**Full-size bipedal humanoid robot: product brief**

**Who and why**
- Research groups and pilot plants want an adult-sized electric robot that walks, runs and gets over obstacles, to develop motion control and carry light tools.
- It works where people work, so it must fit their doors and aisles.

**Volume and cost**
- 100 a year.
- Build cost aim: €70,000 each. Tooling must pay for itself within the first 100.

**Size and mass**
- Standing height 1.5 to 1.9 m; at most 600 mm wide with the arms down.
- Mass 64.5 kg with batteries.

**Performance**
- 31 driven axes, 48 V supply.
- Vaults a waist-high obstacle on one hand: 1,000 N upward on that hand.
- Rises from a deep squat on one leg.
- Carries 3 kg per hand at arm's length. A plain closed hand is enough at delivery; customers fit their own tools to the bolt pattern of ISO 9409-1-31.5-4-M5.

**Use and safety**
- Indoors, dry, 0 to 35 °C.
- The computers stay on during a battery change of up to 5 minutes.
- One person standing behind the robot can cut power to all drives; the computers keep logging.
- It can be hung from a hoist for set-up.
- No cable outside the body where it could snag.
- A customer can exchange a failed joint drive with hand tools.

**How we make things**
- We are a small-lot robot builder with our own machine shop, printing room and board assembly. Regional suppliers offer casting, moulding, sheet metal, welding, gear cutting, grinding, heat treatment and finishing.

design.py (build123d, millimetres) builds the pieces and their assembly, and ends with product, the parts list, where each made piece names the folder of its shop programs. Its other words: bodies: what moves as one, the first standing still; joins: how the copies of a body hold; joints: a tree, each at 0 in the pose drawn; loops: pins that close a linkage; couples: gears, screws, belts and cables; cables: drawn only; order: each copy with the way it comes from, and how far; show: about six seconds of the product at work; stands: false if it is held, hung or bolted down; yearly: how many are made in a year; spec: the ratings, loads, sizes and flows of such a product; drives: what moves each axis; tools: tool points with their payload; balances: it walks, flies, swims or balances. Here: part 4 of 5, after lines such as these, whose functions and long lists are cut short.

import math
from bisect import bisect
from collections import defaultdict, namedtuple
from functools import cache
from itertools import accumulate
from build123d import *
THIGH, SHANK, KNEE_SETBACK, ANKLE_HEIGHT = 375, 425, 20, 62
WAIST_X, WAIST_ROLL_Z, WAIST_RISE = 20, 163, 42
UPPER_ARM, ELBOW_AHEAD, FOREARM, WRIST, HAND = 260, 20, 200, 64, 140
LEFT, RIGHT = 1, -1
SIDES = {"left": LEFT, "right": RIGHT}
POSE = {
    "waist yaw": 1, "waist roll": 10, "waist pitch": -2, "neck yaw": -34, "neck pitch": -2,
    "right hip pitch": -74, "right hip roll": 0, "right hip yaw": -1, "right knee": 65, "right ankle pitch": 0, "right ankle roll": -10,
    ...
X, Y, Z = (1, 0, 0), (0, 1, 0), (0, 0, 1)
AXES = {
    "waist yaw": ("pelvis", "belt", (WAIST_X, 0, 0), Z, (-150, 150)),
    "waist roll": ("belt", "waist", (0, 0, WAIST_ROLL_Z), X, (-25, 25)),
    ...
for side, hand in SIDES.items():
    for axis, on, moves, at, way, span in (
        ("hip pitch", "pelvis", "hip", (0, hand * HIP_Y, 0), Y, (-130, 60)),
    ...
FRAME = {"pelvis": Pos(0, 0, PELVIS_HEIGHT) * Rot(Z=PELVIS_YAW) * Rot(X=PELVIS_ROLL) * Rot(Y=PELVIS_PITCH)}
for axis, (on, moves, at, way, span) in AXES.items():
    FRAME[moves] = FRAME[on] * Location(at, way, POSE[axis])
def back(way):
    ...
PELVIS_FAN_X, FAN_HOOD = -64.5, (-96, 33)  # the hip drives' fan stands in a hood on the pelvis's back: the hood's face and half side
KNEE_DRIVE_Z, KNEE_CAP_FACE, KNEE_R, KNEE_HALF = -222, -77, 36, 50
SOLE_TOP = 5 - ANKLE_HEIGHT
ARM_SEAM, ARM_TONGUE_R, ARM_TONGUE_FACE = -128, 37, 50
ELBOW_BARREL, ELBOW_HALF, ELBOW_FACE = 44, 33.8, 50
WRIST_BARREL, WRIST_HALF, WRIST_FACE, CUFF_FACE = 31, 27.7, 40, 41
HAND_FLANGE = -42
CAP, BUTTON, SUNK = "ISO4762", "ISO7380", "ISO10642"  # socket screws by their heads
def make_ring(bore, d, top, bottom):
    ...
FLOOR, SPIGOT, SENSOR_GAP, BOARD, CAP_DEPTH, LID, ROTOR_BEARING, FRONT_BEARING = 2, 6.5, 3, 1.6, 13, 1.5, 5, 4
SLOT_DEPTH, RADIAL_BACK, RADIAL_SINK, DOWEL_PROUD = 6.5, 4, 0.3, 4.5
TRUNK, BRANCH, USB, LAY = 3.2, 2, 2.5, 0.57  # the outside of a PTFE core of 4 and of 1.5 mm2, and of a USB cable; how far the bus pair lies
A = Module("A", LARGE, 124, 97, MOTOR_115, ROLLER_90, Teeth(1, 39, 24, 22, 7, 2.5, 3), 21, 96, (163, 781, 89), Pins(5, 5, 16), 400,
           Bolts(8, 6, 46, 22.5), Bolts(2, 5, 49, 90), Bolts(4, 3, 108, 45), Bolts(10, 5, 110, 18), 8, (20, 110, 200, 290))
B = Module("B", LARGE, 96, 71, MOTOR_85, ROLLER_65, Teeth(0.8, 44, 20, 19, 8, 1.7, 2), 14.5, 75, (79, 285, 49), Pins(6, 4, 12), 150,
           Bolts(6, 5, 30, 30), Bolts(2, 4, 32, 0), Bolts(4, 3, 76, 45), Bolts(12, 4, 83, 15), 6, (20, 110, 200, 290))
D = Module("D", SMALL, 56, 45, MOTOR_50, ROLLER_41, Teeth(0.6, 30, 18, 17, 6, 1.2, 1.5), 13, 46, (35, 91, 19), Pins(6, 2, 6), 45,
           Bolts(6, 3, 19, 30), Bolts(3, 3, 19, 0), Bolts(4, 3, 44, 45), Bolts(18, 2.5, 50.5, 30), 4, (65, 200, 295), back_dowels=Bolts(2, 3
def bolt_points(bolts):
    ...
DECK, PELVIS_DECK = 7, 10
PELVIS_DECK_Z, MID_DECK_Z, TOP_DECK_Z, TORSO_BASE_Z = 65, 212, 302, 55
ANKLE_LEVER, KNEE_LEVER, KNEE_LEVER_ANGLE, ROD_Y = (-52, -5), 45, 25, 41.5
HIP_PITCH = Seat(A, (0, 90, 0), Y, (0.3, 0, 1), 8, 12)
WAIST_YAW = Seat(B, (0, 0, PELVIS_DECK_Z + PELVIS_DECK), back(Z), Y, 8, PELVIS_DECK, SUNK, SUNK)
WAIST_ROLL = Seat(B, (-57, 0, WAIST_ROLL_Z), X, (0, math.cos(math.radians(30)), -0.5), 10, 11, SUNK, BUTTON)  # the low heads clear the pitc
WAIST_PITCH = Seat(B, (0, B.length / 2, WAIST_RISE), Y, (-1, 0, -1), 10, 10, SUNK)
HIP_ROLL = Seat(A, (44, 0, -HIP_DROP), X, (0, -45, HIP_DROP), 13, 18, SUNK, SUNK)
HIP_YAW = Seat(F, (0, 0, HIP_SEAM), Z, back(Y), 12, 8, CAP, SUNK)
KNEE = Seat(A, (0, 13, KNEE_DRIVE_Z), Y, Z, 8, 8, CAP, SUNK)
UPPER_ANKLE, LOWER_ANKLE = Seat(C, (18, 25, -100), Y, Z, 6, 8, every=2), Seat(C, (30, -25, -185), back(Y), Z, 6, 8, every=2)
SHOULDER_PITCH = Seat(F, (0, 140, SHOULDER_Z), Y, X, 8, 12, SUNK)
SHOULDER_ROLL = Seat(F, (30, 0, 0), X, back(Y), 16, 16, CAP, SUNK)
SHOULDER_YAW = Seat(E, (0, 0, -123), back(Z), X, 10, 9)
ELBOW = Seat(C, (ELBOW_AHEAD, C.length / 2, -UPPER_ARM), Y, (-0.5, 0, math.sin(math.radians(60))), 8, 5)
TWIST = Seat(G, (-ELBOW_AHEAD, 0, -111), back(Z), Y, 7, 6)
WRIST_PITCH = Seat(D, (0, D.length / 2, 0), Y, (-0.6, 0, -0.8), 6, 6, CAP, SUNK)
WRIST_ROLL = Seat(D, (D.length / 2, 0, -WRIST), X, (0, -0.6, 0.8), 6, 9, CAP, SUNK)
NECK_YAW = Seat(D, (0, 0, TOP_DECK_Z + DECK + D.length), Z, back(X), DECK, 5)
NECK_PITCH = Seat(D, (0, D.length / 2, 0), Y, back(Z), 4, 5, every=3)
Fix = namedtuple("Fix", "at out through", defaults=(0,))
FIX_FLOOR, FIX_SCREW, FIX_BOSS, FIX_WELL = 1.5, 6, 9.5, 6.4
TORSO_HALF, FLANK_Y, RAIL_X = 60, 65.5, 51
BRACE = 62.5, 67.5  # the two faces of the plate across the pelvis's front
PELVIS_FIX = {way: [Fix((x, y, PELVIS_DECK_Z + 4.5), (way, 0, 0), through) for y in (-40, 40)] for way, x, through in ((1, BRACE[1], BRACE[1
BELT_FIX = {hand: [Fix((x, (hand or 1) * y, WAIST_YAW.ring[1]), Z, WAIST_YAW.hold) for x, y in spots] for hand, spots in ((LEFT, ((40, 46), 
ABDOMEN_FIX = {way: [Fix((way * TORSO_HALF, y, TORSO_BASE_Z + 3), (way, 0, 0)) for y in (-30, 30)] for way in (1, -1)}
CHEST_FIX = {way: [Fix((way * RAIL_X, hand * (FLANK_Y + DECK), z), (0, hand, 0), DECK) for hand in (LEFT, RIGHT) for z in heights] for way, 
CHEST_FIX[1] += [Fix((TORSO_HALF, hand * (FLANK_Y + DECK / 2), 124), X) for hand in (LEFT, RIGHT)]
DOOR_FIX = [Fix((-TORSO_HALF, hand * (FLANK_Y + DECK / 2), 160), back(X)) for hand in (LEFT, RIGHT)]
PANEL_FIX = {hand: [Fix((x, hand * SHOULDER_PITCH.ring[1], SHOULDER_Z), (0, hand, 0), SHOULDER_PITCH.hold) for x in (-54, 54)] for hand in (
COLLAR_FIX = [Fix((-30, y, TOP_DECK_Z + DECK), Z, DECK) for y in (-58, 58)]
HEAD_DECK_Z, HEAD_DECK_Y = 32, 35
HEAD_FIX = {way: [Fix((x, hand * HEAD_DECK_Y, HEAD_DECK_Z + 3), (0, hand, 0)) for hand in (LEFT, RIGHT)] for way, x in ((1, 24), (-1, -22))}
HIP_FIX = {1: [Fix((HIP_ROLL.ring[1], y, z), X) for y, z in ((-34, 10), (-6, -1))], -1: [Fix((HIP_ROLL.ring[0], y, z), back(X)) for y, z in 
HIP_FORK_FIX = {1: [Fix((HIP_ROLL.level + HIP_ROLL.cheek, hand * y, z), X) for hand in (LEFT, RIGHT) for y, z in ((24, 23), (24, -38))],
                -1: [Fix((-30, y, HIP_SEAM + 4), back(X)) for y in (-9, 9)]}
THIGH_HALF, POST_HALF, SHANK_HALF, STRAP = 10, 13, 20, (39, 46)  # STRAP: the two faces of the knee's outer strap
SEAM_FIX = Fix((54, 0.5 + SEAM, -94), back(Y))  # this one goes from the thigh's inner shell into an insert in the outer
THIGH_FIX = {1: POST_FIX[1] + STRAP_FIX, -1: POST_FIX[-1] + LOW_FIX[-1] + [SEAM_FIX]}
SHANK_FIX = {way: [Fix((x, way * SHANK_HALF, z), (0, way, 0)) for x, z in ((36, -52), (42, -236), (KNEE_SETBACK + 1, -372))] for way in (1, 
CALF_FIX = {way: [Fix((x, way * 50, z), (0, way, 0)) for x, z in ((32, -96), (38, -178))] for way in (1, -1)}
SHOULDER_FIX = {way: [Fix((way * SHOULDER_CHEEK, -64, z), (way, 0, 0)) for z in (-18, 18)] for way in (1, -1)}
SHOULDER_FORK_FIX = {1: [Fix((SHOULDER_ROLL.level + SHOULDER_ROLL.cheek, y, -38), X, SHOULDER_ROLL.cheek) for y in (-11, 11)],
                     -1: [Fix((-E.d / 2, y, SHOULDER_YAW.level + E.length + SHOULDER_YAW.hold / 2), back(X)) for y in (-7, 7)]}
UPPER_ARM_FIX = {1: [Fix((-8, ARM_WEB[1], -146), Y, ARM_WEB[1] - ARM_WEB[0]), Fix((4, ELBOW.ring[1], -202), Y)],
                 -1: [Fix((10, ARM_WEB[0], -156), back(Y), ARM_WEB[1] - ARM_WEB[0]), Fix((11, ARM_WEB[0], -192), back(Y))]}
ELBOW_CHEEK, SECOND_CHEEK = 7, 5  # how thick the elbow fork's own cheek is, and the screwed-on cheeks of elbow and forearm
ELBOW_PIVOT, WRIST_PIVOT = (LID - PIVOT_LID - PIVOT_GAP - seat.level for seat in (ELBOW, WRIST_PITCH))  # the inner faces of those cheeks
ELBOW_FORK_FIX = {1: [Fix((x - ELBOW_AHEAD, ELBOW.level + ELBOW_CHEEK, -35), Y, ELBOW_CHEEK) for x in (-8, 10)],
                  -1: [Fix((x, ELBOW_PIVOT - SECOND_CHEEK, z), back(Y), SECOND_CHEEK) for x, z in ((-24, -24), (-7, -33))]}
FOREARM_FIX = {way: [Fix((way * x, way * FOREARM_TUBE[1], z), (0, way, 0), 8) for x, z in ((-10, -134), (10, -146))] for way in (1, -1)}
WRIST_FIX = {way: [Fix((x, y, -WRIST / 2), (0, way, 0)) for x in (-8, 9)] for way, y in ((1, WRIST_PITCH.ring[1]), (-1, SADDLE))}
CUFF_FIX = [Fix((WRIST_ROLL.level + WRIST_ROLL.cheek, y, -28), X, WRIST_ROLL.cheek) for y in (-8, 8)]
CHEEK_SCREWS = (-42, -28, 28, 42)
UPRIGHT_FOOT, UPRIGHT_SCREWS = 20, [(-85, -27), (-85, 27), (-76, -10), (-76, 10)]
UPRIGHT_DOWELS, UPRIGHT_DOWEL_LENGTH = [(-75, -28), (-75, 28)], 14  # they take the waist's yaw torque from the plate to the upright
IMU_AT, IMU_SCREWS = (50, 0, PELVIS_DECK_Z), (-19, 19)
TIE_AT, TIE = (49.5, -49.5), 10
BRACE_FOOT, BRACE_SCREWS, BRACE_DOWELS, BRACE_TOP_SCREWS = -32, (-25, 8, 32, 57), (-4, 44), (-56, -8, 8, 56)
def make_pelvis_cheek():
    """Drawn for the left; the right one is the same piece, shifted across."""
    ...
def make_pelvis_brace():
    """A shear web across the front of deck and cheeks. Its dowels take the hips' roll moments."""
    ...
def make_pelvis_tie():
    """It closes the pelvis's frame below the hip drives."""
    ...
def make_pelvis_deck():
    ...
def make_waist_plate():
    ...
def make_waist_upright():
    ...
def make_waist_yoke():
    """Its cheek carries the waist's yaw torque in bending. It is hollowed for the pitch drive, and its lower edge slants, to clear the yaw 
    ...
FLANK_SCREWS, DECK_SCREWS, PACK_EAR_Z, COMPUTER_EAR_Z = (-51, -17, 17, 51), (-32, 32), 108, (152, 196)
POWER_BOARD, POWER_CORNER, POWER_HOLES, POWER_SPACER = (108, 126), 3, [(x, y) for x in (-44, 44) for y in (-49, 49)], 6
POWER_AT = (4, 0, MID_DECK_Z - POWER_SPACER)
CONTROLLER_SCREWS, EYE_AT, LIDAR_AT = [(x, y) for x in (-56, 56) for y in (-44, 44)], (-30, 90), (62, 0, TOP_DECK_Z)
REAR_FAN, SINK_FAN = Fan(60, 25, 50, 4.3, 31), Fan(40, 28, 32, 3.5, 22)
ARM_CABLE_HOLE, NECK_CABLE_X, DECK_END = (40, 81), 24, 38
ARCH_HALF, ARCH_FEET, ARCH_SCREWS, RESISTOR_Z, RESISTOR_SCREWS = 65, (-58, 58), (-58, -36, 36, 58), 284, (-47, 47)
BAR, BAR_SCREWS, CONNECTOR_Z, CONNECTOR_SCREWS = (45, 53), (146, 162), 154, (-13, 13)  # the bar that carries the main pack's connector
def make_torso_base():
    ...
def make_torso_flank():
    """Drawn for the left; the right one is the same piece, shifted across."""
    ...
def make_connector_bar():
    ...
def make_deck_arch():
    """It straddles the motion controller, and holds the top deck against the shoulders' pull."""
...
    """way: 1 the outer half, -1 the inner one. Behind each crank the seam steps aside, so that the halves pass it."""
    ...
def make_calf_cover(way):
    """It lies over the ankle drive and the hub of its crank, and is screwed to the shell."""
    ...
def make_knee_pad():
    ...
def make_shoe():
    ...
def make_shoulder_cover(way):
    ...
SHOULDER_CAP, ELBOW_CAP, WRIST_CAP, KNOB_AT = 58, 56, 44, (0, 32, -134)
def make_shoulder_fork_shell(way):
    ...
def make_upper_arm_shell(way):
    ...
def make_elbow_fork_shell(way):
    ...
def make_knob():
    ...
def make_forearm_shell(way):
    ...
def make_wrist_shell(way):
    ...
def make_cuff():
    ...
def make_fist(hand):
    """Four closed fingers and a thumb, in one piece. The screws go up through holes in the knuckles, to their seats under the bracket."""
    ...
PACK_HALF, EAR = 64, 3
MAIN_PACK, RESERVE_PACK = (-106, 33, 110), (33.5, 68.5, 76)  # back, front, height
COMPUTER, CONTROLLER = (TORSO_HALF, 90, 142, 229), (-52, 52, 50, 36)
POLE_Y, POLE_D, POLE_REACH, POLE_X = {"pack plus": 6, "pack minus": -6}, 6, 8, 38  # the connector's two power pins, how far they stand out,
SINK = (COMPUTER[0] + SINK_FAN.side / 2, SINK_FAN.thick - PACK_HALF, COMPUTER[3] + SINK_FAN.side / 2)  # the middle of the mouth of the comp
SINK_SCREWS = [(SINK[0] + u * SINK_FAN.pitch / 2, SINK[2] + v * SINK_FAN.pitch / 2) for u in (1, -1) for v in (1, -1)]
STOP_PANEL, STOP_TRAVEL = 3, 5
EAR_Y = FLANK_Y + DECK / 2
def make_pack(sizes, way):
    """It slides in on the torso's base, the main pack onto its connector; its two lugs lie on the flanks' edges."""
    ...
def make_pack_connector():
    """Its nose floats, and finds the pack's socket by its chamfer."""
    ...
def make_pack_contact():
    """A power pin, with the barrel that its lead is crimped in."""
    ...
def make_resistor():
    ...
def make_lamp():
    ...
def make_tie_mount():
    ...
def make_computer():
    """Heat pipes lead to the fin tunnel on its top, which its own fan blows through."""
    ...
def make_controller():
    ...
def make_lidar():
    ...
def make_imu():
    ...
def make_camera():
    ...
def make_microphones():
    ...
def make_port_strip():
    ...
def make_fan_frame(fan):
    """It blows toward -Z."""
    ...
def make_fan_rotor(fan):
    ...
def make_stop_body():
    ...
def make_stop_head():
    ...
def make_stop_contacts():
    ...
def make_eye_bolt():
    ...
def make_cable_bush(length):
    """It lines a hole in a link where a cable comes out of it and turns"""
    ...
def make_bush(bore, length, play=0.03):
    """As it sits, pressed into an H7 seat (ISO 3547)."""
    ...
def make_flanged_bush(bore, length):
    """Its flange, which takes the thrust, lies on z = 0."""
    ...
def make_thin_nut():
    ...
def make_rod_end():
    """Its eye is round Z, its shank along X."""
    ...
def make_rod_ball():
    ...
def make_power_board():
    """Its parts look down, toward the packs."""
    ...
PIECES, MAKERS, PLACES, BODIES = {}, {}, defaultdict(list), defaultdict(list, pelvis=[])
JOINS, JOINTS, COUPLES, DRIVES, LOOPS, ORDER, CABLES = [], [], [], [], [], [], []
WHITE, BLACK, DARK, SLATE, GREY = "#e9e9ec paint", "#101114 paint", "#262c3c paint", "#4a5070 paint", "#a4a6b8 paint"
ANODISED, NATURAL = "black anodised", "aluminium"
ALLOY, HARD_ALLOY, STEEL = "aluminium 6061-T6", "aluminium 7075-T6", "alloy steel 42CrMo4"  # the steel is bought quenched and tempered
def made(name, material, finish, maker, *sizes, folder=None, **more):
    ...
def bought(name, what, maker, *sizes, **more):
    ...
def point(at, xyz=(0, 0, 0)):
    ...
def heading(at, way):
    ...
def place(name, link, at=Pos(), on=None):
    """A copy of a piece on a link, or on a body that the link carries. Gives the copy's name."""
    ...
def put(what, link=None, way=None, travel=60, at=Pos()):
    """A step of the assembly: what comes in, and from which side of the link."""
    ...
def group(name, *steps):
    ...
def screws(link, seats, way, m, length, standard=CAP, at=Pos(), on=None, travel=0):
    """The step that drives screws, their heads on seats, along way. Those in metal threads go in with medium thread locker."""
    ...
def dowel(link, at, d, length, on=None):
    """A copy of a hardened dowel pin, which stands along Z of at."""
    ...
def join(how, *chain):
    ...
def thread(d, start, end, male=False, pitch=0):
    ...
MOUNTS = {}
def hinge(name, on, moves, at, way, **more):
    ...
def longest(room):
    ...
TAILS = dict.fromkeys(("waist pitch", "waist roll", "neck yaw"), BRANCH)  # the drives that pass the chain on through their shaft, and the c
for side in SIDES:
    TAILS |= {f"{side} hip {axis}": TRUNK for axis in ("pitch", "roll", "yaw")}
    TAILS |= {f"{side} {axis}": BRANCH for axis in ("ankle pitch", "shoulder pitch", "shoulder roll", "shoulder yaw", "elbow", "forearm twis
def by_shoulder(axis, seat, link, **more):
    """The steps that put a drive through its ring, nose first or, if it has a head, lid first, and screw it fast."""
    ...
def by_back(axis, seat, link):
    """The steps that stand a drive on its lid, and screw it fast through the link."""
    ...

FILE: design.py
def to_flange(axis, what, sense=1, later=()):
    """The steps that lay a link on the dowels of a drive's output flange (sense -1: the drive on the link), and screw the two together."""
    seat, link, output, spin = MOUNTS[axis]
    m, thick = seat.m, seat.cheek
    return [put(what, link, (0, 0, sense), 120, seat.at),
            screws(link, [(u, v, thick) for u, v in bolt_points(m.output) if not any(math.dist((u, v), spot) < 1 for spot in later)],
                   back(Z), m.output.m, longest(thick - m.carrier_z - 1), seat.cheek_screw, seat.out * Rot(Z=spin), output)]


def cover(name, link, way, fixes, at=Pos(), hand=LEFT, what=None):
    """The steps that put a shell on and drive its screws."""
    fixes = [Fix(*((x, hand * y, z) for x, y, z in f[:2])) for f in fixes]
    return [put(what or place(name, link, at), link, way, 160, at),
            *(screws(link, [Vector(f.at) + Vector(out) * FIX_FLOOR for f in fixes if f.out == out], back(out), 3, FIX_SCREW, BUTTON, at, travel=85) for out in dict.fromkeys(f.out for f in fixes))]


def last(name):
    return f"{name}-{len(PLACES[name])}"


def bond(name, link, at, way, *shells):
    """The step that glues a cap or pad to the shells that were put on last."""
    copy = place(name, link, at)
    for shell in shells:
        join("glue", copy, last(shell))
    return put(copy, link, way, 40)


def facing(at, way, x=None):
    return Plane(origin=at, x_dir=x, z_dir=way).location


def cap(name, link, at, way, *shells):
    return bond(name, link, facing(Vector(at) - Vector(way) * CAP_SINK, way), way, *shells)


def pressed(name, link, at, way, into, on=None, travel=45):
    """The step that presses a pin, bush or insert into a piece, from the side that way points to."""
    copy = place(name, link, facing(at, way), on)
    join("press", copy, into)
    return put(copy, link, way, travel)


for axis, (on, moves, at, way, (low, high)) in AXES.items():
    hinge(axis, on, moves, FRAME[moves], way, range=[low - POSE[axis], high - POSE[axis]])


for name, maker, material in (
    ("Pelvis deck", make_pelvis_deck, HARD_ALLOY), ("Pelvis cheek", make_pelvis_cheek, HARD_ALLOY), ("Waist plate", make_waist_plate, HARD_ALLOY),
    ("Pelvis brace", make_pelvis_brace, HARD_ALLOY), ("Connector bar", make_connector_bar, ALLOY), ("Pelvis tie", make_pelvis_tie, HARD_ALLOY), ("Waist upright", make_waist_upright, HARD_ALLOY), ("Deck arch", make_deck_arch, HARD_ALLOY),
    ("Waist yoke", make_waist_yoke, HARD_ALLOY), ("Torso base", make_torso_base, HARD_ALLOY), ("Torso flank", make_torso_flank, HARD_ALLOY), ("Mid deck", make_mid_deck, HARD_ALLOY),
    ("Top deck", make_top_deck, HARD_ALLOY), ("Shoulder plate", make_shoulder_plate, HARD_ALLOY), ("Neck bracket", make_neck_bracket, ALLOY), ("Head carrier", make_head_carrier, ALLOY),
    ("Hip fork", make_hip_fork, HARD_ALLOY), ("Thigh frame", make_thigh_frame, HARD_ALLOY), ("Ankle block", make_ankle_block, HARD_ALLOY), ("Foot plate", make_foot_plate, HARD_ALLOY),
    ("Shoulder bracket", make_shoulder_bracket, HARD_ALLOY), ("Shoulder fork", make_shoulder_fork, HARD_ALLOY), ("Upper arm frame", make_upper_arm_frame, HARD_ALLOY),
    ("Elbow fork", make_elbow_fork, HARD_ALLOY), ("Forearm frame", make_forearm_frame, HARD_ALLOY), ("Wrist frame", make_wrist_frame, HARD_ALLOY), ("Hand bracket", make_hand_bracket, HARD_ALLOY),
    ("Elbow cheek", make_elbow_cheek, HARD_ALLOY), ("Forearm cheek", make_forearm_cheek, HARD_ALLOY),
):
    made(name, material, ANODISED, maker)
for name, maker in (("Knee crank", make_knee_crank), ("Ankle crank", make_ankle_crank), ("Ankle cross", make_ankle_cross)):
    made(name, STEEL, "blackened steel", maker)
made("Knee link", STEEL, "nickel-plated steel", make_knee_link)
made("Link pin", STEEL, "ground steel", make_link_pin)
for name, *sizes in (("Knee pin", KNEE_PIN, KNEE_PIN_LENGTH), ("Pitch pin", PITCH_PIN, PITCH_PIN_LENGTH), ("Roll pin", ROLL_PIN, ROLL_PIN_LENGTH)):
    made(name, STEEL, "ground steel", make_headed_pin, *sizes)
ANKLE_DRIVES = {"upper": UPPER_ANKLE, "lower": LOWER_ANKLE}
for which, seat in ANKLE_DRIVES.items():
    made(f"{which.title()} ankle rod", "steel C45", "blackened steel", make_ankle_rod, seat)
made("Sole", "rubber", "#23252e rubber", make_sole)
made("Power board", "FR4", "green plastic", make_power_board)
made("Visor", "resin", "#101114 clear", make_visor)  # smoked, and polished on both faces: it passes light and near infrared
SHELLS = [("Collar", BLACK, make_collar), ("Battery door", WHITE, make_battery_door), ("Belt front", SLATE, make_belt_front), ("Knee pad", DARK, make_knee_pad),
          ("Shoe", DARK, make_shoe), ("Cuff", WHITE, make_cuff), ("Knee cap", SLATE, make_cap, KNEE_CAP), ("Knee drive cap", DARK, make_knee_drive_cap),
          ("Shoulder cap", GREY, make_cap, SHOULDER_CAP), ("Elbow cap", GREY, make_cap, ELBOW_CAP), ("Wrist cap", GREY, make_cap, WRIST_CAP), ("Forearm knob", GREY, make_knob)]
ENDS, HALVES = {"front": 1, "rear": -1}, {"outer": 1, "inner": -1}
for end, way in ENDS.items():
    SHELLS += [(f"{name} {end}", finish, maker, way) for name, finish, maker in (
        ("Head shell", BLACK, make_head_shell), ("Chest shell", WHITE, make_torso_shell), ("Abdomen", DARK, make_abdomen), ("Pelvis shell", WHITE, make_pelvis_shell),
        ("Hip fork shell", WHITE, make_hip_fork_shell), ("Shoulder cover", BLACK, make_shoulder_cover), ("Shoulder fork shell", WHITE, make_shoulder_fork_shell))]
for side, hand in SIDES.items():
    made(f"Hip bracket {side}", HARD_ALLOY, ANODISED, make_hip_bracket, hand)
    made(f"Shank frame {side}", HARD_ALLOY, "anodised aluminium", make_shank_frame, hand)
    made(f"Knee cheek {side}", STEEL, "blackened steel", make_knee_cheek, hand)
    made(f"Knee strap {side}", HARD_ALLOY, ANODISED, make_knee_strap, hand)
    SHELLS += [(f"{name} {side}", finish, maker, hand) for name, finish, maker in (
        ("Side panel", DARK, make_side_panel), ("Belt", DARK, make_belt_side), ("Calf cover", SLATE, make_calf_cover), ("Fist", BLACK, make_fist),
        ("Upper arm shell", WHITE, make_upper_arm_shell), ("Elbow shell", WHITE, make_elbow_fork_shell), ("Forearm shell", WHITE, make_forearm_shell), ("Wrist shell", WHITE, make_wrist_shell))]
    SHELLS += [(f"Hip cover {side} {end}", BLACK, make_hip_cover, way, hand) for end, way in ENDS.items()]
    SHELLS += [(f"{name} {side} {which}", WHITE, maker, way, hand) for which, way in HALVES.items() for name, maker in (("Thigh shell", make_thigh_shell), ("Shank shell", make_shank_shell))]
for name, finish, maker, *sizes in SHELLS:
    made(name, "PA12", finish, maker, *sizes)
made("Cuff cap", "PA12", BLACK, make_cap, WRIST_CAP, folder="wrist_cap")

for name, bore, length in ((f"Bush {KNEE_PIN}", KNEE_PIN, 20), (f"Bush {LINK_PIN}", LINK_PIN, LINK_THICK), ("Strap bush", STUB, STRAP[1] - STRAP[0])):  # their liners run with no play of their own
    bought(name, f"wrapped bush {bore} x {bore + 2} x {length}, high-load, 180 MPa oscillating and 350 static", make_bush, bore, length, 0,
           material="steel strip with a woven PTFE lining", finish="tin-plated steel", grams=round(0.0236 * (bore + 1) * length, 1))
LINED = {"material": "mild steel strip with sintered bronze and PTFE lining", "finish": "tin-plated steel"}
for bore, length in ((PITCH_PIN, 12), (ROLL_PIN, 9.5)):
    bought(f"Bush {bore}", f"flanged composite bush {bore} x {bore + 2} x {length}, flange {BUSH_FLANGE[bore]}", make_flanged_bush, bore, length, grams=round(0.0236 * (bore + 1) * (length + 3.5), 1), **LINED)
bought("Thrust washer", "composite thrust washer {} x {} x {}".format(*THRUST_WASHER), make_ring, THRUST_WASHER[0] + 0.1, *THRUST_WASHER[1:], 0, grams=6.2, **LINED)
for name, length in (("Cable bush", 3), ("Long cable bush", 6)):
    bought(name, f"nylon cable bush 10 x 12 x {length}", make_cable_bush, length, material="nylon", finish="black plastic", grams=round(0.05 * length, 2))
for m, length in INSERT_LENGTH.items():
    bought(f"Insert M{m}", f"INSERT M{m}x{length}", make_ring, m, m + 1, 0, -length)
bought("Lock nut", "ISO4035 M8", make_thin_nut)
ROD_END = "high-misalignment rod end, female M8, bore 8, PTFE lined"
bought("Rod end", ROD_END, make_rod_end, material="alloy steel", finish="blackened steel", grams=29, threads=[thread(8, (ROD_END_LENGTH, 0, 0), (ROD_END_LENGTH - 16, 0, 0))])
bought("Rod end ball", ROD_END, make_rod_ball, material="bearing steel", finish="ground steel", grams=21)
bought("Eye bolt", "eye bolt DIN580 M8, 140 kg, steel C15E, zinc-plated", make_eye_bolt, material="forged steel C15E", finish="zinc steel", grams=47, threads=[thread(8, (0, 0, -13), (0, 0, 0), True)])
bought("Spacer", "aluminium round spacer M3 x 6, plain, outside 6", make_ring, 3.2, 6, POWER_SPACER, 0, material="aluminium", finish="plain aluminium", grams=0.33)
PACK = "lithium-ion battery pack {} V {} Ah of {} high-rate cells, {} A, {} A for 2 s, hot-swap, with protection board and its precharging switch, enable line, fuse and thermistor"
bought("Main pack", PACK.format(48, 15, 39, 100, 250), make_pack, MAIN_PACK, -1, material="lithium-ion cells in an aluminium case", finish="dark grey paint", grams=3900)
bought("Reserve pack", PACK.format(33, 3, 9, 30, 60), make_pack, RESERVE_PACK, 1, material="lithium-ion cells in an aluminium case", finish="dark grey paint", grams=620)
BLIND_MATE = "blind-mate battery connector, polarised, 2 poles of 100 A and 4 signal pins that break first, with its leads"
bought("Pack connector", BLIND_MATE, make_pack_connector, material="pbt, glass-filled", finish="black plastic", grams=16,
       threads=[thread(3, (BAR[0], y, CONNECTOR_Z), (BAR[0] - 8, y, CONNECTOR_Z)) for y in CONNECTOR_SCREWS])
bought("Pack contact", BLIND_MATE, make_pack_contact, material="copper", finish="nickel", grams=12)
bought("Braking resistor", "aluminium-clad braking resistor 1 ohm, 2 kJ a pulse, with a thermal switch that opens at 120 C, and leads", make_resistor, material="aluminium case", finish="aluminium", grams=60)
bought("Status lamp", "self-adhesive LED indicator 12 x 5, green, 12 V 10 mA, with leads", make_lamp, material="PC", finish="green plastic", grams=1)
bought("Tie mount", "self-adhesive cable tie mount 10 x 10, with its tie", make_tie_mount, material="pa6", finish="black plastic", grams=0.6)
bought("AI computer", "embedded AI computer 2070 TOPS, 48 V 130 W (24 to 60 V in), with heat-pipe sink of 0.25 K/W in forced air, and radio", make_computer, material="aluminium case", finish="aluminium", grams=780,
       threads=[thread(3, (x, SINK[1], z), (x, SINK[1] + 8, z)) for x, z in SINK_SCREWS])
bought("Motion controller", "embedded computer 4.8 GHz with EtherCAT and CAN FD ports, 48 V 45 W (24 to 60 V in), with heat sink", make_controller, material="aluminium case", finish="aluminium", grams=480)
bought("Lidar", "solid-state lidar 12 V 4 W", make_lidar, material="aluminium case", finish="black plastic", grams=70)
bought("Inertial unit", "inertial measurement unit, 6 axes, CAN FD, 48 V 0.5 W", make_imu, material="aluminium case", finish="aluminium", grams=12)
bought("Depth camera", "stereo depth camera 90 x 25 x 25, USB, 5 V 2 W", make_camera, material="aluminium case", finish="dark grey", grams=72,
       threads=[thread(3, (CAMERA_AT[0], y, CAMERA_AT[2]), (CAMERA_AT[0], y, CAMERA_AT[2] + 6)) for y in CAMERA_SCREWS])
bought("Voice unit", "four-microphone array with speaker, USB, 5 V 3 W", make_microphones, material="ABS", finish="black plastic", grams=16)
bought("Port strip", "panel port strip: Ethernet, USB A, 2 USB C, 48 V charger socket, power key", make_port_strip, material="ABS", finish="black plastic", grams=30)
for name, fan, rating, grams in (("Fan", REAR_FAN, "12 V 6 W, 65 m3/h", (38, 26)), ("Pelvis fan", REAR_FAN, "48 V 6 W (28 to 60 V), 65 m3/h", (38, 26)), ("Sink fan", SINK_FAN, "12 V 6 W, 36 m3/h", (24, 22))):
    unit = f"axial fan {fan.side} x {fan.side} x {fan.thick}, {rating}"
    bought(f"{name} frame", unit, make_fan_frame, fan, material="pbt, glass-filled", finish="black plastic", grams=grams[0])
    bought(f"{name} rotor", unit, make_fan_rotor, fan, material="pbt, glass-filled, on a steel ring magnet", finish="dark grey plastic", grams=grams[1])
STOP_UNIT = "emergency stop switch for a 22 mm hole, red mushroom, latching, two NC contacts 6 A"
bought("Stop button body", STOP_UNIT, make_stop_body, material="pa6", finish="black plastic", grams=14, threads=[thread(22, (0, 0, -13), (0, 0, -0.5), True, 1.5)])
bought("Stop button head", STOP_UNIT, make_stop_head, material="pa6", finish="red plastic", grams=9)
bought("Stop button nut", STOP_UNIT, make_ring, 22, 29, -STOP_PANEL, -STOP_PANEL - 6, material="pa6", finish="grey plastic", grams=3, threads=[thread(22, (0, 0, -STOP_PANEL - 6), (0, 0, -STOP_PANEL), pitch=1.5)])
bought("Stop button contacts", STOP_UNIT, make_stop_contacts, material="pa6", finish="grey plastic", grams=28)


def screwed(name, link, way, seats, m, length, screw_way=None):
    """The steps that lay a unit on a frame from one side and screw it down."""
    return [put(place(name, link), link, way, 120), screws(link, seats, screw_way or back(way), m, length)]


LID_TIE, FLANK_TIE = (36, 0, WAIST_YAW.level + B.length), (-16, FLANK_Y + DECK, TORSO_BASE_Z + 14)  # the ends of the leg cables' service loops


def fan_unit(name, at, link="torso", way=Z):
    """The step that lays a fan on its seat."""
    hinge(name.lower(), link, name.lower(), FRAME[link] * at, Z)
    return put([place(f"{name} frame", link, at), place(f"{name} rotor", link, at, name.lower())], link, way, at=at)


def build_waist():
    upright = place("Waist upright", "belt")
    pins = [dowel("belt", Pos(x, y, WAIST_YAW.ring[1] - UPRIGHT_DOWEL_LENGTH / 2), 5, UPRIGHT_DOWEL_LENGTH) for x, y in UPRIGHT_DOWELS]
    join("press", pins[0], upright, pins[1])
    return group("waist", put(place("Waist plate", "belt")), put(group("waist upright", put(upright), put(pins, "belt", back(Z), 20)), "belt", Z),
                 screws("belt", [(x, y, WAIST_YAW.ring[0]) for x, y in UPRIGHT_SCREWS], Z, 5, 16, SUNK),
                 *by_shoulder("waist roll", WAIST_ROLL, "belt"), *by_shoulder("waist yaw", WAIST_YAW, "belt"),
                 *to_flange("waist roll", place("Waist yoke", "waist")), bond("Tie mount", "belt", Pos(LID_TIE), Z, "Lid B"),
                 *by_shoulder("waist pitch", WAIST_PITCH, "waist"))


def build_pelvis():
    steps = [put(place("Pelvis deck", "pelvis")), *to_flange("waist yaw", build_waist(), sense=-1),
             *screwed("Inertial unit", "pelvis", back(Z), [(IMU_AT[0], y, IMU_AT[2] - EAR) for y in IMU_SCREWS], 3, 8)]
    y, cheeks = sum(HIP_PITCH.ring) / 2, []
    for side, hand in SIDES.items():
        cheeks.append(place("Pelvis cheek", "pelvis", Pos(0, (hand - 1) * y, 0)))
        cheek = group(f"{side} cheek", put(cheeks[-1]), *by_shoulder(f"{side} hip pitch", HIP_PITCH.mirrored(hand), "pelvis"))
        steps += [put(cheek, "pelvis", back(Z), 150), screws("pelvis", [(x, hand * y, PELVIS_DECK_Z + PELVIS_DECK) for x in CHEEK_SCREWS], back(Z), 5, 16, SUNK)]
    steps += [put(place("Pelvis tie", "pelvis"), "pelvis", X),
              *(screws("pelvis", [(TIE_AT[0], hand * HIP_PITCH.ring[1], TIE_AT[1])], (0, -hand, 0), 5, 16, BUTTON) for hand in (LEFT, RIGHT))]
    pins = [(dowel("pelvis", facing((BRACE[1], hand * y, z), back(X)), 5, 12), cheek) for hand, cheek in zip((LEFT, RIGHT), cheeks) for z in BRACE_DOWELS]
    JOINS.extend([*pair, "press"] for pair in pins)
    steps += [put([pin for pin, _ in pins], "pelvis", X, 20), put(place("Pelvis brace", "pelvis"), "pelvis", X),
              screws("pelvis", [(BRACE[1], hand * y, z) for hand in (LEFT, RIGHT) for z in BRACE_SCREWS], back(X), 5, 12, SUNK),
              screws("pelvis", [(BRACE[1], v, PELVIS_DECK_Z + PELVIS_DECK / 2) for v in BRACE_TOP_SCREWS], back(X), 4, 12, SUNK)]
    shell = place("Pelvis shell rear", "pelvis")
    rear = group("pelvis back", put(shell), *(pressed("Insert M3", "pelvis", at, X, shell) for at in PELVIS_FAN_SPOTS), fan_unit("Pelvis fan", facing((PELVIS_FAN_X, 0, 0), back(X), Y), "pelvis", back(Z)),
                 screws("pelvis", [(PELVIS_FAN_X, y, z) for _, y, z in PELVIS_FAN_SPOTS], back(X), 3, 30))
    steps += cover("Pelvis shell front", "pelvis", X, PELVIS_FIX[1]) + cover("", "pelvis", back(X), PELVIS_FIX[-1], what=rear)
    for side, hand in SIDES.items():
        steps += build_leg(side, hand)
    for side, hand in SIDES.items():
        steps += cover(f"Belt {side}", "belt", (0, hand, 0), BELT_FIX[hand])
    front = group("belt front", put(place("Belt front", "belt")), bond("Status lamp", "belt", facing(LAMP_AT, X, Z), X, "Belt front"))
    return steps + cover("", "belt", X, BELT_FIX[0], what=front)

def build_mid_deck():
    link, top = "torso", MID_DECK_Z + DECK
    spots = [Vector(POWER_AT) + Vector(x, y) for x, y in POWER_HOLES]
    return group("mid deck", put(place("Mid deck", link)), *screwed("Motion controller", link, Z, [(x, y, top + EAR) for x, y in CONTROLLER_SCREWS], 3, 8),
                 put(place("Deck arch", link), link, Z, 120), screws(link, [(0, y, MID_DECK_Z) for y in ARCH_FEET], Z, 5, 16, BUTTON),
                 put([place("Spacer", link, Pos(spot)) for spot in spots], link, back(Z)),
                 put(place("Power board", link, Pos(POWER_AT) * Rot(X=180)), link, back(Z)), screws(link, [spot - Vector(0, 0, BOARD) for spot in spots], Z, 3, 14),
                 *screwed("Braking resistor", link, back(X), [(-DECK / 2 - EAR, y, RESISTOR_Z) for y in RESISTOR_SCREWS], 3, 8), fan_unit("Fan", facing((-TORSO_HALF, 0, FAN_Z), back(X), Y)),
                 screws(link, [(-TORSO_HALF - REAR_FAN.thick, hand * REAR_FAN.pitch / 2, top - DECK / 2) for hand in (LEFT, RIGHT)], X, 3, 30))


def build_back():
    link, button = "torso", facing((STOP_SEAT, 0, STOP_Z), back(X), Y)
    JOINTS.append({"name": "stop button", "type": "slide", "on": link, "moves": "stop button", "at": point(FRAME[link] * button, (0, 0, 39)),
                   "axis": heading(FRAME[link], X), "range": [0, STOP_TRAVEL]})
    return group("back", put(place("Chest shell rear", link)), put([place("Stop button body", link, button), place("Stop button head", link, button, "stop button")], link, back(X)),
                 put(place("Stop button nut", link, button), link, X), put(place("Stop button contacts", link, button), link, X), bond("Port strip", link, Pos(), back(X), "Chest shell rear"))


def build_torso():
    link, flank_spots = "torso", [(x, hand * EAR_Y) for x in FLANK_SCREWS for hand in (LEFT, RIGHT)]
    steps = [put(place("Torso base", link))]
    for hand in (LEFT, RIGHT):
        steps += [put(place("Torso flank", link, Pos(0, (hand - 1) * EAR_Y, 0)), link, Z),
                  bond("Tie mount", link, facing((FLANK_TIE[0], hand * FLANK_TIE[1], FLANK_TIE[2]), (0, hand, 0), Z), (0, hand, 0), "Torso flank")]
    connector, poles = place("Pack connector", link), [place("Pack contact", link, Pos(0, y, 0)) for y in POLE_Y.values()]
    bar = group("connector bar", put(place("Connector bar", link)), put([connector, *poles], link, back(X), 120), screws(link, [(BAR[1], y, CONNECTOR_Z) for y in CONNECTOR_SCREWS], back(X), 3, 14))
    steps += [screws(link, [(x, y, TORSO_BASE_Z) for x, y in flank_spots], Z, 4, 14), put(bar, link, X),
              *(screws(link, [(sum(BAR) / 2, hand * (FLANK_Y + DECK), z) for z in BAR_SCREWS], (0, -hand, 0), 4, 14) for hand in (LEFT, RIGHT)),
              put(build_mid_deck(), link, Z), screws(link, [(x, y, MID_DECK_Z + DECK) for x, y in flank_spots], back(Z), 4, 14)]

    def deck_screws(z):
        return [screws(link, [(x, hand * SHOULDER_PITCH.ring[1], z + DECK / 2) for x in DECK_SCREWS], (0, -hand, 0), 4, 14, SUNK) for hand in (LEFT, RIGHT)]

    for side, hand in SIDES.items():
        shoulder = group(f"{side} shoulder plate", put(place("Shoulder plate", link, Rot(Z=90 - 90 * hand))), *by_shoulder(f"{side} shoulder pitch", SHOULDER_PITCH.mirrored(hand), link))
        steps.append(put(shoulder, link, (0, hand, 0), 100))
    deck = place("Top deck", link)
    top = group("top deck", put(deck), *(pressed("Long cable bush", link, (way * NECK_CABLE_X, 0, TOP_DECK_Z), back(Z), deck) for way in (1, -1)), *by_back("neck yaw", NECK_YAW, link),
                *screwed("Lidar", link, back(Z), [(LIDAR_AT[0], y, TOP_DECK_Z - EAR) for y in (-24, 24)], 3, 8),
                put([place("Eye bolt", link, Pos(EYE_AT[0], hand * EYE_AT[1], TOP_DECK_Z + DECK)) for hand in (LEFT, RIGHT)], link, Z, 20),
                put([place("Lock nut", link, facing((EYE_AT[0], hand * EYE_AT[1], TOP_DECK_Z), back(Z))) for hand in (LEFT, RIGHT)], link, back(Z), 20))
    steps += [*deck_screws(MID_DECK_Z), put(top, link, Z), *deck_screws(TOP_DECK_Z), screws(link, [(0, y, TOP_DECK_Z + DECK) for y in ARCH_SCREWS], back(Z), 4, 14)]
    for name, way in (("Main pack", -1), ("Reserve pack", 1)):
        steps += screwed(name, link, (way, 0, 0), [(way * (TORSO_HALF + EAR), y, PACK_EAR_Z) for y in (-EAR_Y, EAR_Y)], 4, 8)
    computer = group("computer", put(place("AI computer", link)), fan_unit("Sink fan", facing(SINK, back(Y), X)), screws(link, [(x, -PACK_HALF, z) for x, z in SINK_SCREWS], Y, 3, 35))
    steps += [put(computer, link, X, 120), screws(link, [(TORSO_HALF + EAR, y, z) for y in (-EAR_Y, EAR_Y) for z in COMPUTER_EAR_Z], back(X), 3, 8)]
    steps = to_flange("waist pitch", group("torso", *steps))
    steps += cover("Chest shell front", link, X, CHEST_FIX[1])
    for end, way in ENDS.items():
        steps += cover(f"Abdomen {end}", link, (way, 0, 0), ABDOMEN_FIX[way])
    steps += cover("", link, back(X), CHEST_FIX[-1], what=build_back()) + cover("Battery door", link, back(X), DOOR_FIX)
    for side, hand in SIDES.items():
        steps += cover(f"Side panel {side}", link, (0, hand, 0), PANEL_FIX[hand])
    return steps + cover("Collar", link, Z, COLLAR_FIX)


def build_head():
    link, (x, _, z) = "head", MICROPHONE_AT
    steps = [*to_flange("neck yaw", place("Neck bracket", "neck")), *by_shoulder("neck pitch", NECK_PITCH, "neck")]
    carrier = group("head carrier", put(place("Head carrier", link)), *screwed("Voice unit", link, Z, [(x + way * 16, 0, z + EAR) for way in (1, -1)], 3, 8),
                    *screwed("Depth camera", link, Z, [(CAMERA_AT[0], y, HEAD_DECK_Z) for y in CAMERA_SCREWS], 3, 14, Z))
    face = group("face", put(place("Head shell front", link)), bond("Visor", link, Pos(), X, "Head shell front"))
    return steps + to_flange("neck pitch", carrier) + cover("", link, X, HEAD_FIX[1], what=face) + cover("Head shell rear", link, back(X), HEAD_FIX[-1])


def build_foot(side):
    link = f"{side} foot"
    shoe = place("Shoe", link)
    shoe = group(f"{side} shoe", put(shoe), *(pressed("Insert M3", link, (x, y, FOOT_TOP), back(Z), shoe) for x, y in SHOE_SCREWS))
    steps = [put(place("Foot plate", link)), put(shoe, link, Z), screws(link, [(x, y, SOLE_TOP) for x, y in SHOE_SCREWS], Z, 3, 12, SUNK)]
    ankle = place("Ankle block", link)
    ankle = group(f"{side} ankle block", put(ankle), *(pressed(f"Bush {ROLL_PIN}", link, (way * LUG_X[0], 0, 0), (-way, 0, 0), ankle, travel=12) for way in (1, -1)))
    cross = place("Ankle cross", f"{side} ankle cross")
    middle = group(f"{side} ankle cross", put(cross), *(pressed(f"Bush {PITCH_PIN}", f"{side} ankle cross", (0, way * CROSS[1] / 2, 0), (0, way, 0), cross) for way in (1, -1)))
    ankle = group(f"{side} ankle", put(ankle), put(middle, link, Z), *(pressed("Roll pin", f"{side} ankle cross", (way * (LUG_X[1] + 0.3), 0, 0), (way, 0, 0), cross) for way in (1, -1)))
    return group(link, *steps, put(ankle, link, Z), screws(link, [(x, y, SOLE_TOP) for x, y in BLOCK_SCREWS], Z, 6, 16, SUNK), bond("Sole", link, Pos(), back(Z), "Foot plate"))


def heel_ball(side, seat):
    return FRAME[f"{side} foot"] * Pos(ANKLE_LEVER[0], seat.way[1] * ROD_Y, ANKLE_LEVER[1])


def crank_angle(side, seat):
    heel = ((FRAME[f"{side} shank"] * seat.out).inverse() * heel_ball(side, seat)).position
    reach, rise, far = math.hypot(*ANKLE_LEVER), ROD_Y - abs(seat.level), math.hypot(heel.X, heel.Y)
    opening = math.acos((reach ** 2 + far ** 2 + (heel.Z - rise) ** 2 - rod_span(seat) ** 2) / (2 * reach * far))
    return math.degrees(math.atan2(heel.Y, heel.X) + seat.way[1] * opening)


def build_rod(side, which, seat):
    """A rod with its two ends and lock nuts, and the steps that screw it to its crank and to the heel."""
    crank, foot, link = f"{side} {which} crank", f"{side} foot", f"{side} {which} rod"
    upper, lower = FRAME[crank] * Pos(math.hypot(*ANKLE_LEVER), 0, ROD_Y - abs(seat.level)), heel_ball(side, seat) * facing((0, 0, 0), seat.way)
    along, out, span = (lower.position - upper.position).normalized(), Vector(heading(upper, Z)), rod_span(seat)
    FRAME[link] = facing(upper.position, out - along * out.dot(along), along)
    JOINTS.append({"name": link, "type": "ball", "on": crank, "moves": link, "at": point(upper), "axis": heading(upper, Z)})
    LOOPS.append({"between": [link, foot], "type": "ball", "at": point(lower), "axis": heading(lower, Z)})
    steps, fast = [put(place(f"{which.title()} ankle rod", link, facing(((span - rod_length(seat)) / 2, 0, 0), X)))], []
    for end, holder, ball, length in ((Pos(), crank, upper, 25), (Pos(span, 0, 0) * Rot(Z=180), foot, lower, 30)):
        ball = FRAME[holder].inverse() * ball
        steps += [put(place("Lock nut", link, end * facing((ROD_END_LENGTH, 0, 0), X)), link, back(X), 25, end),
                  put([place("Rod end", link, end), place("Rod end ball", holder, ball)], link, back(X), 25, end)]
        fast.append(screws(holder, [(0, 0, BALL_HALF)], back(Z), 8, length, BUTTON, ball))
    return [put(group(link, *steps), crank, Z), *fast]


def build_shank(side, hand):
    link, (ax, az) = f"{side} shank", ANKLE_AT
    frame = place(f"Shank frame {side}", link)
    steps, rods = [put(frame)], []
    for (which, seat), (axis, other) in zip(ANKLE_DRIVES.items(), (("pitch", "roll"), ("roll", "pitch"))):
        seat, name, crank = seat.mirrored(hand), f"{side} ankle {axis}", f"{side} {which} crank"
        steps += by_shoulder(name, seat, link, crank=crank, spin=crank_angle(side, seat)) + to_flange(name, arm := place("Ankle crank", crank))
        if axis == "pitch":  # the lower drive's cable comes through this crank
            steps.append(pressed("Long cable bush", crank, (0, 0, seat.cheek), Z, arm))
        lever = (ROD_Y if axis == "roll" else -ANKLE_LEVER[0]) / -ANKLE_LEVER[0]  # both motors work on each of the two axes
        DRIVES[-1].update({"with": f"{side} ankle {other}", "rated": math.floor(2 * lever * DRIVES[-1]["rated"]), "peak": math.floor(2 * lever * DRIVES[-1]["peak"])})
        rods += build_rod(side, which, seat)
    steps += [put(build_foot(side), link, back(Z)), pressed("Pitch pin", link, (ax, -hand * SHANK_HALF, az), (0, -hand, 0), frame)]
    for which, way in HALVES.items():
        shell, y = f"Shank shell {side} {which}", way * hand
        steps += cover(shell, link, (0, y, 0), SHANK_FIX[y])
        steps += [pressed("Insert M3", link, *f[:2], last(shell)) for f in CALF_FIX[y]]
        rods += cover("Calf cover left" if y > 0 else "Calf cover right", link, (0, y, 0), CALF_FIX[y])
    return frame, group(link, *steps, *rods, bond("Knee pad", link, Pos(), X, f"Shank shell {side} outer"))


def build_knee(side, hand, lever, shin):
    """The steps that lay the link on crank and lever, close a fork over each of its ends, and screw the strap over both."""
    thigh, shank, crank, link = (f"{side} {name}" for name in ("thigh", "shank", "knee crank", "knee link"))
    start, end = (FRAME[crank] * Pos(KNEE_LEVER, 0, LINK_Y - KNEE.level)).position, (FRAME[shank] * Pos(LEVER_AT[0], hand * LINK_Y, LEVER_AT[1])).position
    FRAME[link], out = facing(start, heading(FRAME[crank], Z), end - start), (0, hand, 0)
    hinge(link, crank, link, FRAME[link], Z)
    LOOPS.append({"between": [link, shank], "at": point(Pos(end)), "axis": heading(FRAME[link], Z)})
    bar = place("Knee link", link)
    steps = [put(group(link, put(bar), *(pressed(f"Bush {LINK_PIN}", link, (x, 0, 0), Z, bar) for x in (0, LINK_LENGTH))), link, Z)]
    for on, into, at, way, length in ((crank, lever, Pos(), hand, 40), (shank, shin, facing((0, hand * KNEE.level, 0), out, (LEVER_AT[0], 0, LEVER_AT[1])), -hand, 25)):
        cheek, pin = place(f"Knee cheek {'left' if way > 0 else 'right'}", on, at), place("Link pin", on, at * Pos(KNEE_LEVER, 0, 0))
        key = dowel(on, at * Pos(0, -way * CHEEK_DOWEL, KNEE.cheek - 6), 5, 14)
        join("press", key, cheek, pin, into)
        steps += [put(group(f"{on} cheek", put(cheek), put(key, on, back(Z), 20, at)), on, Z, at=at),
                  screws(on, [(u, way * v, CHEEK_OUT) for u, v in CHEEK_SPOTS], back(Z), A.output.m, length, SUNK, at), put(pin, on, Z, 40, at)]
    strap = place(f"Knee strap {side}", thigh)
    strap = group(f"{side} strap", put(strap), *(pressed("Strap bush", thigh, (x, hand * STRAP[0], z), out, strap) for x, z in ((0, KNEE_DRIVE_Z), KNEE_AT)))
    return steps + [put(strap, thigh, out), screws(thigh, [(x, hand * STRAP[1], z) for x, z in STRAP_SCREWS], back(out), 5, 45, SUNK)]


def build_leg(side, hand):
    hip, fork, thigh, shank, crank = (f"{side} {name}" for name in ("hip", "hip fork", "thigh", "shank", "knee crank"))
    inside, (kx, kz), frame = (0, -hand, 0), KNEE_AT, place("Thigh frame", thigh)
    steps = [put(frame), pressed(f"Bush {KNEE_PIN}", thigh, (kx, -THIGH_HALF, kz), Y, frame),
             *(bond("Thrust washer", thigh, facing((kx, way * (THIGH_HALF - THRUST_SUNK), kz), (0, way, 0)), (0, way, 0), "Thigh frame") for way in (1, -1)), *by_shoulder(f"{side} hip yaw", HIP_YAW.mirrored(hand), thigh),
             *to_flange(f"{side} hip yaw", place("Hip fork", fork)),
             *by_shoulder(f"{side} knee", KNEE.mirrored(hand), thigh, crank=crank, spin=hand * (KNEE_LEVER_ANGLE - 90 + POSE[f"{side} knee"])),
             *to_flange(f"{side} knee", lever := place("Knee crank", crank), later=[(u, hand * v) for u, v in CHEEK_SPOTS])]
    shin, lower = build_shank(side, hand)
    leg = group(f"{side} leg", *steps, put(lower, shank, back(Z), 90), pressed("Knee pin", shank, (0, -hand * SHANK_HALF, 0), inside, shin), *build_knee(side, hand, lever, shin))
    steps = [*to_flange(f"{side} hip pitch", place(f"Hip bracket {side}", hip)), *by_shoulder(f"{side} hip roll", HIP_ROLL.mirrored(hand), hip)]
    for end, way in ENDS.items():
        steps += cover(f"Hip cover {side} {end}", hip, (way, 0, 0), HIP_FIX[way], hand=hand)
    steps += to_flange(f"{side} hip roll", leg)
    for end, way in ENDS.items():
        steps += cover(f"Hip fork shell {end}", fork, (way, 0, 0), HIP_FORK_FIX[way])
    for which, way in HALVES.items():
        shell, y = f"Thigh shell {side} {which}", way * hand
        what, (u, v, w) = place(shell, thigh), SEAM_FIX.at
        if way > 0:
            what = group(shell.lower(), put(what), pressed("Insert M3", thigh, (u, hand * v, w), inside, what))
        steps += [*cover("", thigh, (0, y, 0), THIGH_FIX[way], hand=hand, what=what), cap("Knee cap", thigh, (kx, y * KNEE_HALF, kz), (0, y, 0), shell)]
    ears = [(x, hand * y, z) for x, y, z in EAR_SPOTS]
    return steps + [*(pressed("Insert M3", thigh, at, inside, last(f"Thigh shell {side} inner")) for at in ears),
                    put(place("Knee drive cap", thigh, facing((0, ears[0][1], KNEE_DRIVE_Z), inside, X)), thigh, inside, 40),
                    screws(thigh, [Vector(at) + Vector(inside) * CAP_THICK for at in ears], back(inside), 3, FIX_SCREW, BUTTON)]


def halves(name, link, fixes, cap_name=None, at=None):
    """The steps that close a link with its left and right shell, and cap each over the axis."""
    steps = []
    for which, way in SIDES.items():
        steps += cover(f"{name} {which}", link, (0, way, 0), fixes[way])
        if cap_name:
            steps.append(cap(cap_name, link, (at[0], way * at[1], at[2]), (0, way, 0), f"{name} {which}"))
    return steps


def close_fork(name, link, frame, axis, joint, y, z):
    """The steps that dowel and screw a second cheek to its fork, with its bearing over the stub of the drive's lid, where retaining compound keeps it from fretting."""
    (seat, holder, *_), cheek = MOUNTS[axis], place(name, link)
    outer, inner = (place(f"Pivot bearing {ring} {seat.m.name}", link, facing((0, y, z), back(Y)), on) for ring, on in (("outer", link), ("inner", holder)))
    pins = [dowel(link, facing((u, y - DOWEL_PROUD, v), Y), 3, CHEEK_DOWEL_LENGTH) for u, v in joint[1]]
    join("press", cheek, outer)
    join("glue", last(f"Pivot lid {seat.m.name}"), inner)
    join("press", pins[0], frame, pins[1])
    return [put(pins, link, back(Y), 15), put(group(f"{link} cheek", put(cheek), put([outer, inner], link, Y, 20)), link, back(Y)),
            screws(link, [(u, y - SECOND_CHEEK, v) for u, v in joint[0]], Y, 4, SECOND_CHEEK + CHEEK_GRIP, SUNK)]


def build_arm(side, hand):
    shoulder, fork, upper, elbow, forearm, wrist, palm = (f"{side} {name}" for name in ("shoulder", "shoulder fork", "upper arm", "elbow fork", "forearm", "wrist", "hand"))
    fist, spots = place(f"Fist {side}", palm), bolt_points(HAND_BOLTS)
    fist = group(palm, put(fist), put(place("Hand bracket", palm), palm, Z),
                 screws(palm, [(u, v, HAND_FLANGE - FIST_SEAT) for u, v in spots], Z, HAND_BOLTS.m, 16, travel=HAND))
    joint = group(wrist, put(place("Wrist frame", wrist)), *by_shoulder(f"{side} wrist pitch", WRIST_PITCH, wrist, forked=True), *by_shoulder(f"{side} wrist roll", WRIST_ROLL, wrist),
                  *halves("Wrist shell", wrist, WRIST_FIX), *to_flange(f"{side} wrist roll", fist), *cover("Cuff", palm, X, CUFF_FIX), cap("Cuff cap", palm, (CUFF_FACE, 0, 0), X, "Cuff"))
    bracket, frame = place("Elbow fork", elbow), place("Forearm frame", forearm)
    lower = group(forearm, put(bracket), pressed("Cable bush", elbow, (0, ELBOW.level + ELBOW.cheek, 0), Y, bracket), *by_back(f"{side} forearm twist", TWIST, elbow),
                  *to_flange(f"{side} forearm twist", frame), pressed("Cable bush", forearm, (0, 0, TWIST.level - TWIST.cheek), back(Z), frame),
                  *to_flange(f"{side} wrist pitch", joint, sense=-1), *close_fork("Forearm cheek", forearm, frame, f"{side} wrist pitch", WRIST_JOINT, WRIST_PIVOT, -FOREARM),
                  *halves("Forearm shell", forearm, FOREARM_FIX, "Wrist cap", (0, WRIST_FACE, -FOREARM)),
                  cap("Forearm knob", forearm, (KNOB_AT[0], hand * KNOB_AT[1], KNOB_AT[2]), (0, hand, 0), f"Forearm shell {side}"))
    arm = group(f"{side} arm", put(place("Shoulder fork", fork)), *by_back(f"{side} shoulder yaw", SHOULDER_YAW, fork), *to_flange(f"{side} shoulder yaw", channel := place("Upper arm frame", upper)),
                pressed("Long cable bush", upper, (0, 0, SHOULDER_YAW.level - SHOULDER_YAW.cheek), back(Z), channel, travel=20), *by_shoulder(f"{side} elbow", ELBOW, upper, forked=True), *halves("Upper arm shell", upper, UPPER_ARM_FIX), *to_flange(f"{side} elbow", lower),
                *close_fork("Elbow cheek", elbow, bracket, f"{side} elbow", ELBOW_JOINT, ELBOW_PIVOT, 0),
                *halves("Elbow shell", elbow, ELBOW_FORK_FIX, "Elbow cap", (0, ELBOW_FACE, 0)))
    turn = Rot(X=90 - 90 * hand)
    steps = [*to_flange(f"{side} shoulder pitch", place("Shoulder bracket", shoulder, turn)), *by_shoulder(f"{side} shoulder roll", SHOULDER_ROLL.mirrored(hand), shoulder)]
    for end, way in ENDS.items():
        steps += cover(f"Shoulder cover {end}", shoulder, (way, 0, 0), SHOULDER_FIX[way], turn)
    steps += to_flange(f"{side} shoulder roll", arm)
    for end, way in ENDS.items():
        steps += cover(f"Shoulder fork shell {end}", fork, (way, 0, 0), SHOULDER_FORK_FIX[way])
    return steps + [cap("Shoulder cap", fork, (ARM_TONGUE_FACE, 0, 0), X, "Shoulder fork shell front")]


MAIN_STEPS = build_pelvis() + build_torso() + build_head()
for side, hand in SIDES.items():
    MAIN_STEPS += build_arm(side, hand)
ORDER += MAIN_STEPS


# ---------------------------------------------------------------- the harness
# Plugs and terminals of the power board, in the torso's X and Y.
PLUGS = {"pack plus": (38, 8), "pack minus": (38, -8), "pack signals": (50, 0), "reserve pack": (50, -30), "computer": (50, 32), "lamp": (36, -57),
         "left leg": (-19.5, 56), "right leg": (-19.5, -56), "left arm": (22, 55), "right arm": (22, -55), "waist": (4, 55), "neck": (-44, 36), "ports": (-44, 20),
         "stop": (-44, 4), "fan": (-44, -9), "resistor": (-44, -21), "controller": (-44, -36)}
PLUG_Z, BEND = POWER_AT[2] - BOARD - 11, 3  # where a lead leaves its mated plug; the least radius, in cable diameters


def cable(d, *stretches, cores=((1, 0, 0),)):
    """A cable by its corners, given link by link; every corner is rounded. cores: the thickness and the place of each core of a bundle, per d."""
    spots = [(link, (FRAME[link] * Pos(xyz)).position) for link, *places in stretches for xyz in places]
    ways = [(b - a).normalized() for (_, a), (_, b) in zip(spots, spots[1:])]
    radius, across = d * (BEND + max(u for _, u, _ in cores)), ways[0].cross(ways[min(1, len(ways) - 1)] + Vector(0.01, 0.02, 0.03)).normalized()
    through = [(*spots[0], ways[0], across)]
    for (link, spot), before, after in zip(spots[1:], ways, ways[1:]):
        lead = radius * math.tan(math.radians(before.get_angle(after)) / 2)
        through.append((link, spot - before * lead, before, across))
        across -= (before + after) * (across.dot(after) / (1 + before.dot(after)))
        through.append((link, spot + after * lead, after, across))
    through.append((*spots[-1], ways[-1], across))
    through = [now for now, then in zip(through, [None, *through]) if not then or (now[1] - then[1]).length > 1]
    for size, u, v in cores:
        CABLES.append({"d": round(size * d, 1), "finish": "black rubber",
                       "through": [[link, point(Pos(spot + (side * u + way.cross(side) * v) * d)), heading(Pos(), way)] for link, spot, way, side in through]})


def loom(core, *stretches):
    """Two power cores and a bus pair, laid loosely in a bundle twice as thick as a core."""
    cable(core, *stretches, cores=((1, 0.5, 0), (1, -0.5, 0), (0.5, 0, LAY)))


def slot(axis, side=1, *radii, rise=-0.5):
    """The line of a drive's cable slot: points at these radii, then the socket at its board's rim."""
    seat, link = MOUNTS[axis][:2]
    return link, *(seat.spot(side * r, 0, seat.m.cable_z + rise) for r in (*radii, seat.m.core.board_r - 3))


def bore(axis):
    """From the pads of the tail on a drive's board, through its clamp, into its hollow shaft."""
    seat, link = MOUNTS[axis][:2]
    return link, *(seat.spot(x, 0, seat.m.lid_z + (LAY + 0.25) * TAILS[axis]) for x in (-seat.m.core.tail_r, TAILS[axis] - 1))


def backwards(stretch):
    return stretch[0], *stretch[:0:-1]


def plug(name, drop=0):
    return *PLUGS[name], PLUG_Z - drop


def up_the_back(name, y, z):
    """From a plug at the board's rear edge, up beside the fan."""
    return "torso", plug(name), plug(name, 12), (-68, y, PLUG_Z - 12), (-68, y, z)


LOOP_Z, OUTSIDE_Y = LID_TIE[2] + 5 + TRUNK, FLANK_TIE[1] + 5 + TRUNK
for side, hand in SIDES.items():
    def sided(link, *places):
        return link, *((x, hand * y, z) for x, y, z in places)

    # Between its two ties the leg's cable hangs in a loop in the belt's side, some 60 longer than the waist ever asks.
    x, low = FLANK_TIE[0], PLUG_Z - 13
    loom(TRUNK, ("torso", plug(f"{side} leg"), plug(f"{side} leg", 13)), sided("torso", (x, OUTSIDE_Y, low), (x, OUTSIDE_Y, 56), (x, 60, 22)),
         sided("belt", (-35, 88, 160), (-5, 90, 118), (45, 70, 118), (64, 35, LOOP_Z), (64, 2.8, LOOP_Z), (0, 2.8, LOOP_Z)), sided("pelvis", (WAIST_X, 2.8, 68)), slot(f"{side} hip pitch", 1, 56))
    loom(TRUNK, bore(f"{side} hip pitch"), sided(f"{side} hip", (0, -45, 0)), slot(f"{side} hip roll", 1, 83))
    loom(TRUNK, bore(f"{side} hip roll"), (f"{side} hip fork", (62.3, 0, 0), (61.6, 0, -45)))
    loom(TRUNK, bore(f"{side} hip yaw"), (f"{side} hip fork", (0, 0, FORK_CABLE_Z), (61.6, 0, FORK_CABLE_Z), (61.6, 0, -45)))
    loom(TRUNK, backwards(slot(f"{side} hip yaw", 1, -KNEE.level - A.cable_z)), slot(f"{side} knee"))
    loom(BRANCH, backwards(slot(f"{side} knee", -1, 68)), sided(f"{side} thigh", (-4, -27, -292), (-KNEE_SETBACK, -27, -340)), sided(f"{side} shank", (0, -27, 0), (16, -26, -34)), slot(f"{side} ankle pitch", 1, 44))
    loom(BRANCH, bore(f"{side} ankle pitch"), sided(f"{side} shank", (UPPER_ANKLE.face[0], 40, UPPER_ANKLE.face[2])), slot(f"{side} ankle roll", 1, 48))
    x, y = ARM_CABLE_HOLE
    loom(BRANCH, ("torso", plug(f"{side} arm"), plug(f"{side} arm", 11)), sided("torso", (PLUGS["left arm"][0], y, PLUG_Z - 11), (x, y, 198), (x, y, 228), (54, 72, 246)), slot(f"{side} shoulder pitch", 1, 54))
    loom(BRANCH, bore(f"{side} shoulder pitch"), sided(f"{side} shoulder", (0, -50, 0)), slot(f"{side} shoulder roll", 1, 50))
    loom(BRANCH, bore(f"{side} shoulder roll"), (f"{side} shoulder fork", (44.7, 0, 0), (44.7, 0, -50)), slot(f"{side} shoulder yaw", 1, 42))
    loom(BRANCH, bore(f"{side} shoulder yaw"), (f"{side} upper arm", (0, 0, -165), (-4, -25, -206)), slot(f"{side} elbow", 1, 42))
    loom(BRANCH, bore(f"{side} elbow"), (f"{side} elbow fork", (0, 45.8, 0), (-11, 45.8, -14), (-ELBOW_AHEAD, 43, -26), (-ELBOW_AHEAD, 39.8, -44)), slot(f"{side} forearm twist", 1, 39.8))
    loom(BRANCH, bore(f"{side} forearm twist"), (f"{side} forearm", (0, 0, -132), (0, 13, -139)))
    loom(BRANCH, bore(f"{side} wrist pitch"), (f"{side} forearm", (0, 35.7, -FOREARM), (0, 35.7, -176), (0, 32, -149), (0, 13, -139)))
    loom(BRANCH, backwards(slot(f"{side} wrist pitch", 1, 30.5, rise=0.8)), slot(f"{side} wrist roll", 1, 32))
x = PLUGS["waist"][0]
loom(BRANCH, bore("waist pitch"), ("torso", (0, 54, 0), (0, 54, 22), (x, OUTSIDE_Y, 52), (x, OUTSIDE_Y, PLUG_Z - 11), plug("waist", 11), plug("waist")))
loom(BRANCH, bore("waist roll"), ("waist", (-37, 0, 0)), slot("waist pitch", 1, 57))
loom(BRANCH, backwards(slot("waist roll", 1, 62)), ("belt", (-80, 62, WAIST_YAW.level - B.cable_z)), slot("waist yaw", 1, 62))
loom(BRANCH, backwards(slot("left hip pitch", -1, 38)), ("pelvis", (-15, 0, -51), (15, 0, -50), (IMU_AT[0], 0, -15), (IMU_AT[0], 0, IMU_AT[2] - 12)))
cable(2, backwards(slot("right hip pitch", -1, 38)), ("pelvis", (-24, 0, -47), (-48, 0, -29), (PELVIS_FAN_X, 0, -29)))
loom(BRANCH, up_the_back("neck", 44, 268), ("torso", (-NECK_CABLE_X, 0, 268)), slot("neck yaw", 1, NECK_CABLE_X))
loom(BRANCH, bore("neck yaw"), ("neck", (0, 0, -35.5)), slot("neck pitch", 1, 35.5))
for way, end in ((1, (CAMERA_AT[0] - 12, 12, 53)), (-1, (MICROPHONE_AT[0] + 12, 0, 47))):  # USB, to the camera and the voice unit, with a loop in front of the nodding drive
    y, z = 3.4 * way, NECK_YAW.level + D.lid_z + USB / 2
    cable(USB, ("torso", (COMPUTER[0], y, 263), (NECK_CABLE_X, y, 263), (NECK_CABLE_X, y, z), (-0.5, 2.5 * way, z)), ("neck", (1, 2 * way, -36), (24, y, -28), (44, y, -12)),
          ("head", (62, y, 12), (33, y, 22), (33, end[1], end[2]), end))
for name, y in POLE_Y.items():
    cable(7.5, ("torso", plug(name), (POLE_X, y, CONNECTOR_Z + 8)))
cable(2.5, ("torso", plug("pack signals"), plug("pack signals", 8), (POLE_X + 2, 0, CONNECTOR_Z + 19), (POLE_X + 2, 0, CONNECTOR_Z + 8)))
x, y = PLUGS["reserve pack"]
loom(TRUNK, ("torso", plug("reserve pack"), plug("reserve pack", 6), (38, y, 172), (38, y, TORSO_BASE_Z + 8 + RESERVE_PACK[2])))
loom(BRANCH, ("torso", plug("computer"), plug("computer", 9), (COMPUTER[0], PLUGS["computer"][1], PLUG_Z - 9)))
cable(4, up_the_back("controller", -40, 234), ("torso", (CONTROLLER[0], -40, 234)))
for y, d in ((-1.2, BRANCH), (1.2, BRANCH), (0, 1.6)):  # the resistor's two leads, and the pair of its thermal switch
    cable(d, up_the_back("resistor", y - 50, 268), ("torso", (-12, y - 62, 268), (-12, -58, RESISTOR_Z + 4 * y), (-12, -40, RESISTOR_Z + 4 * y)))
x, y = PLUGS["stop"]
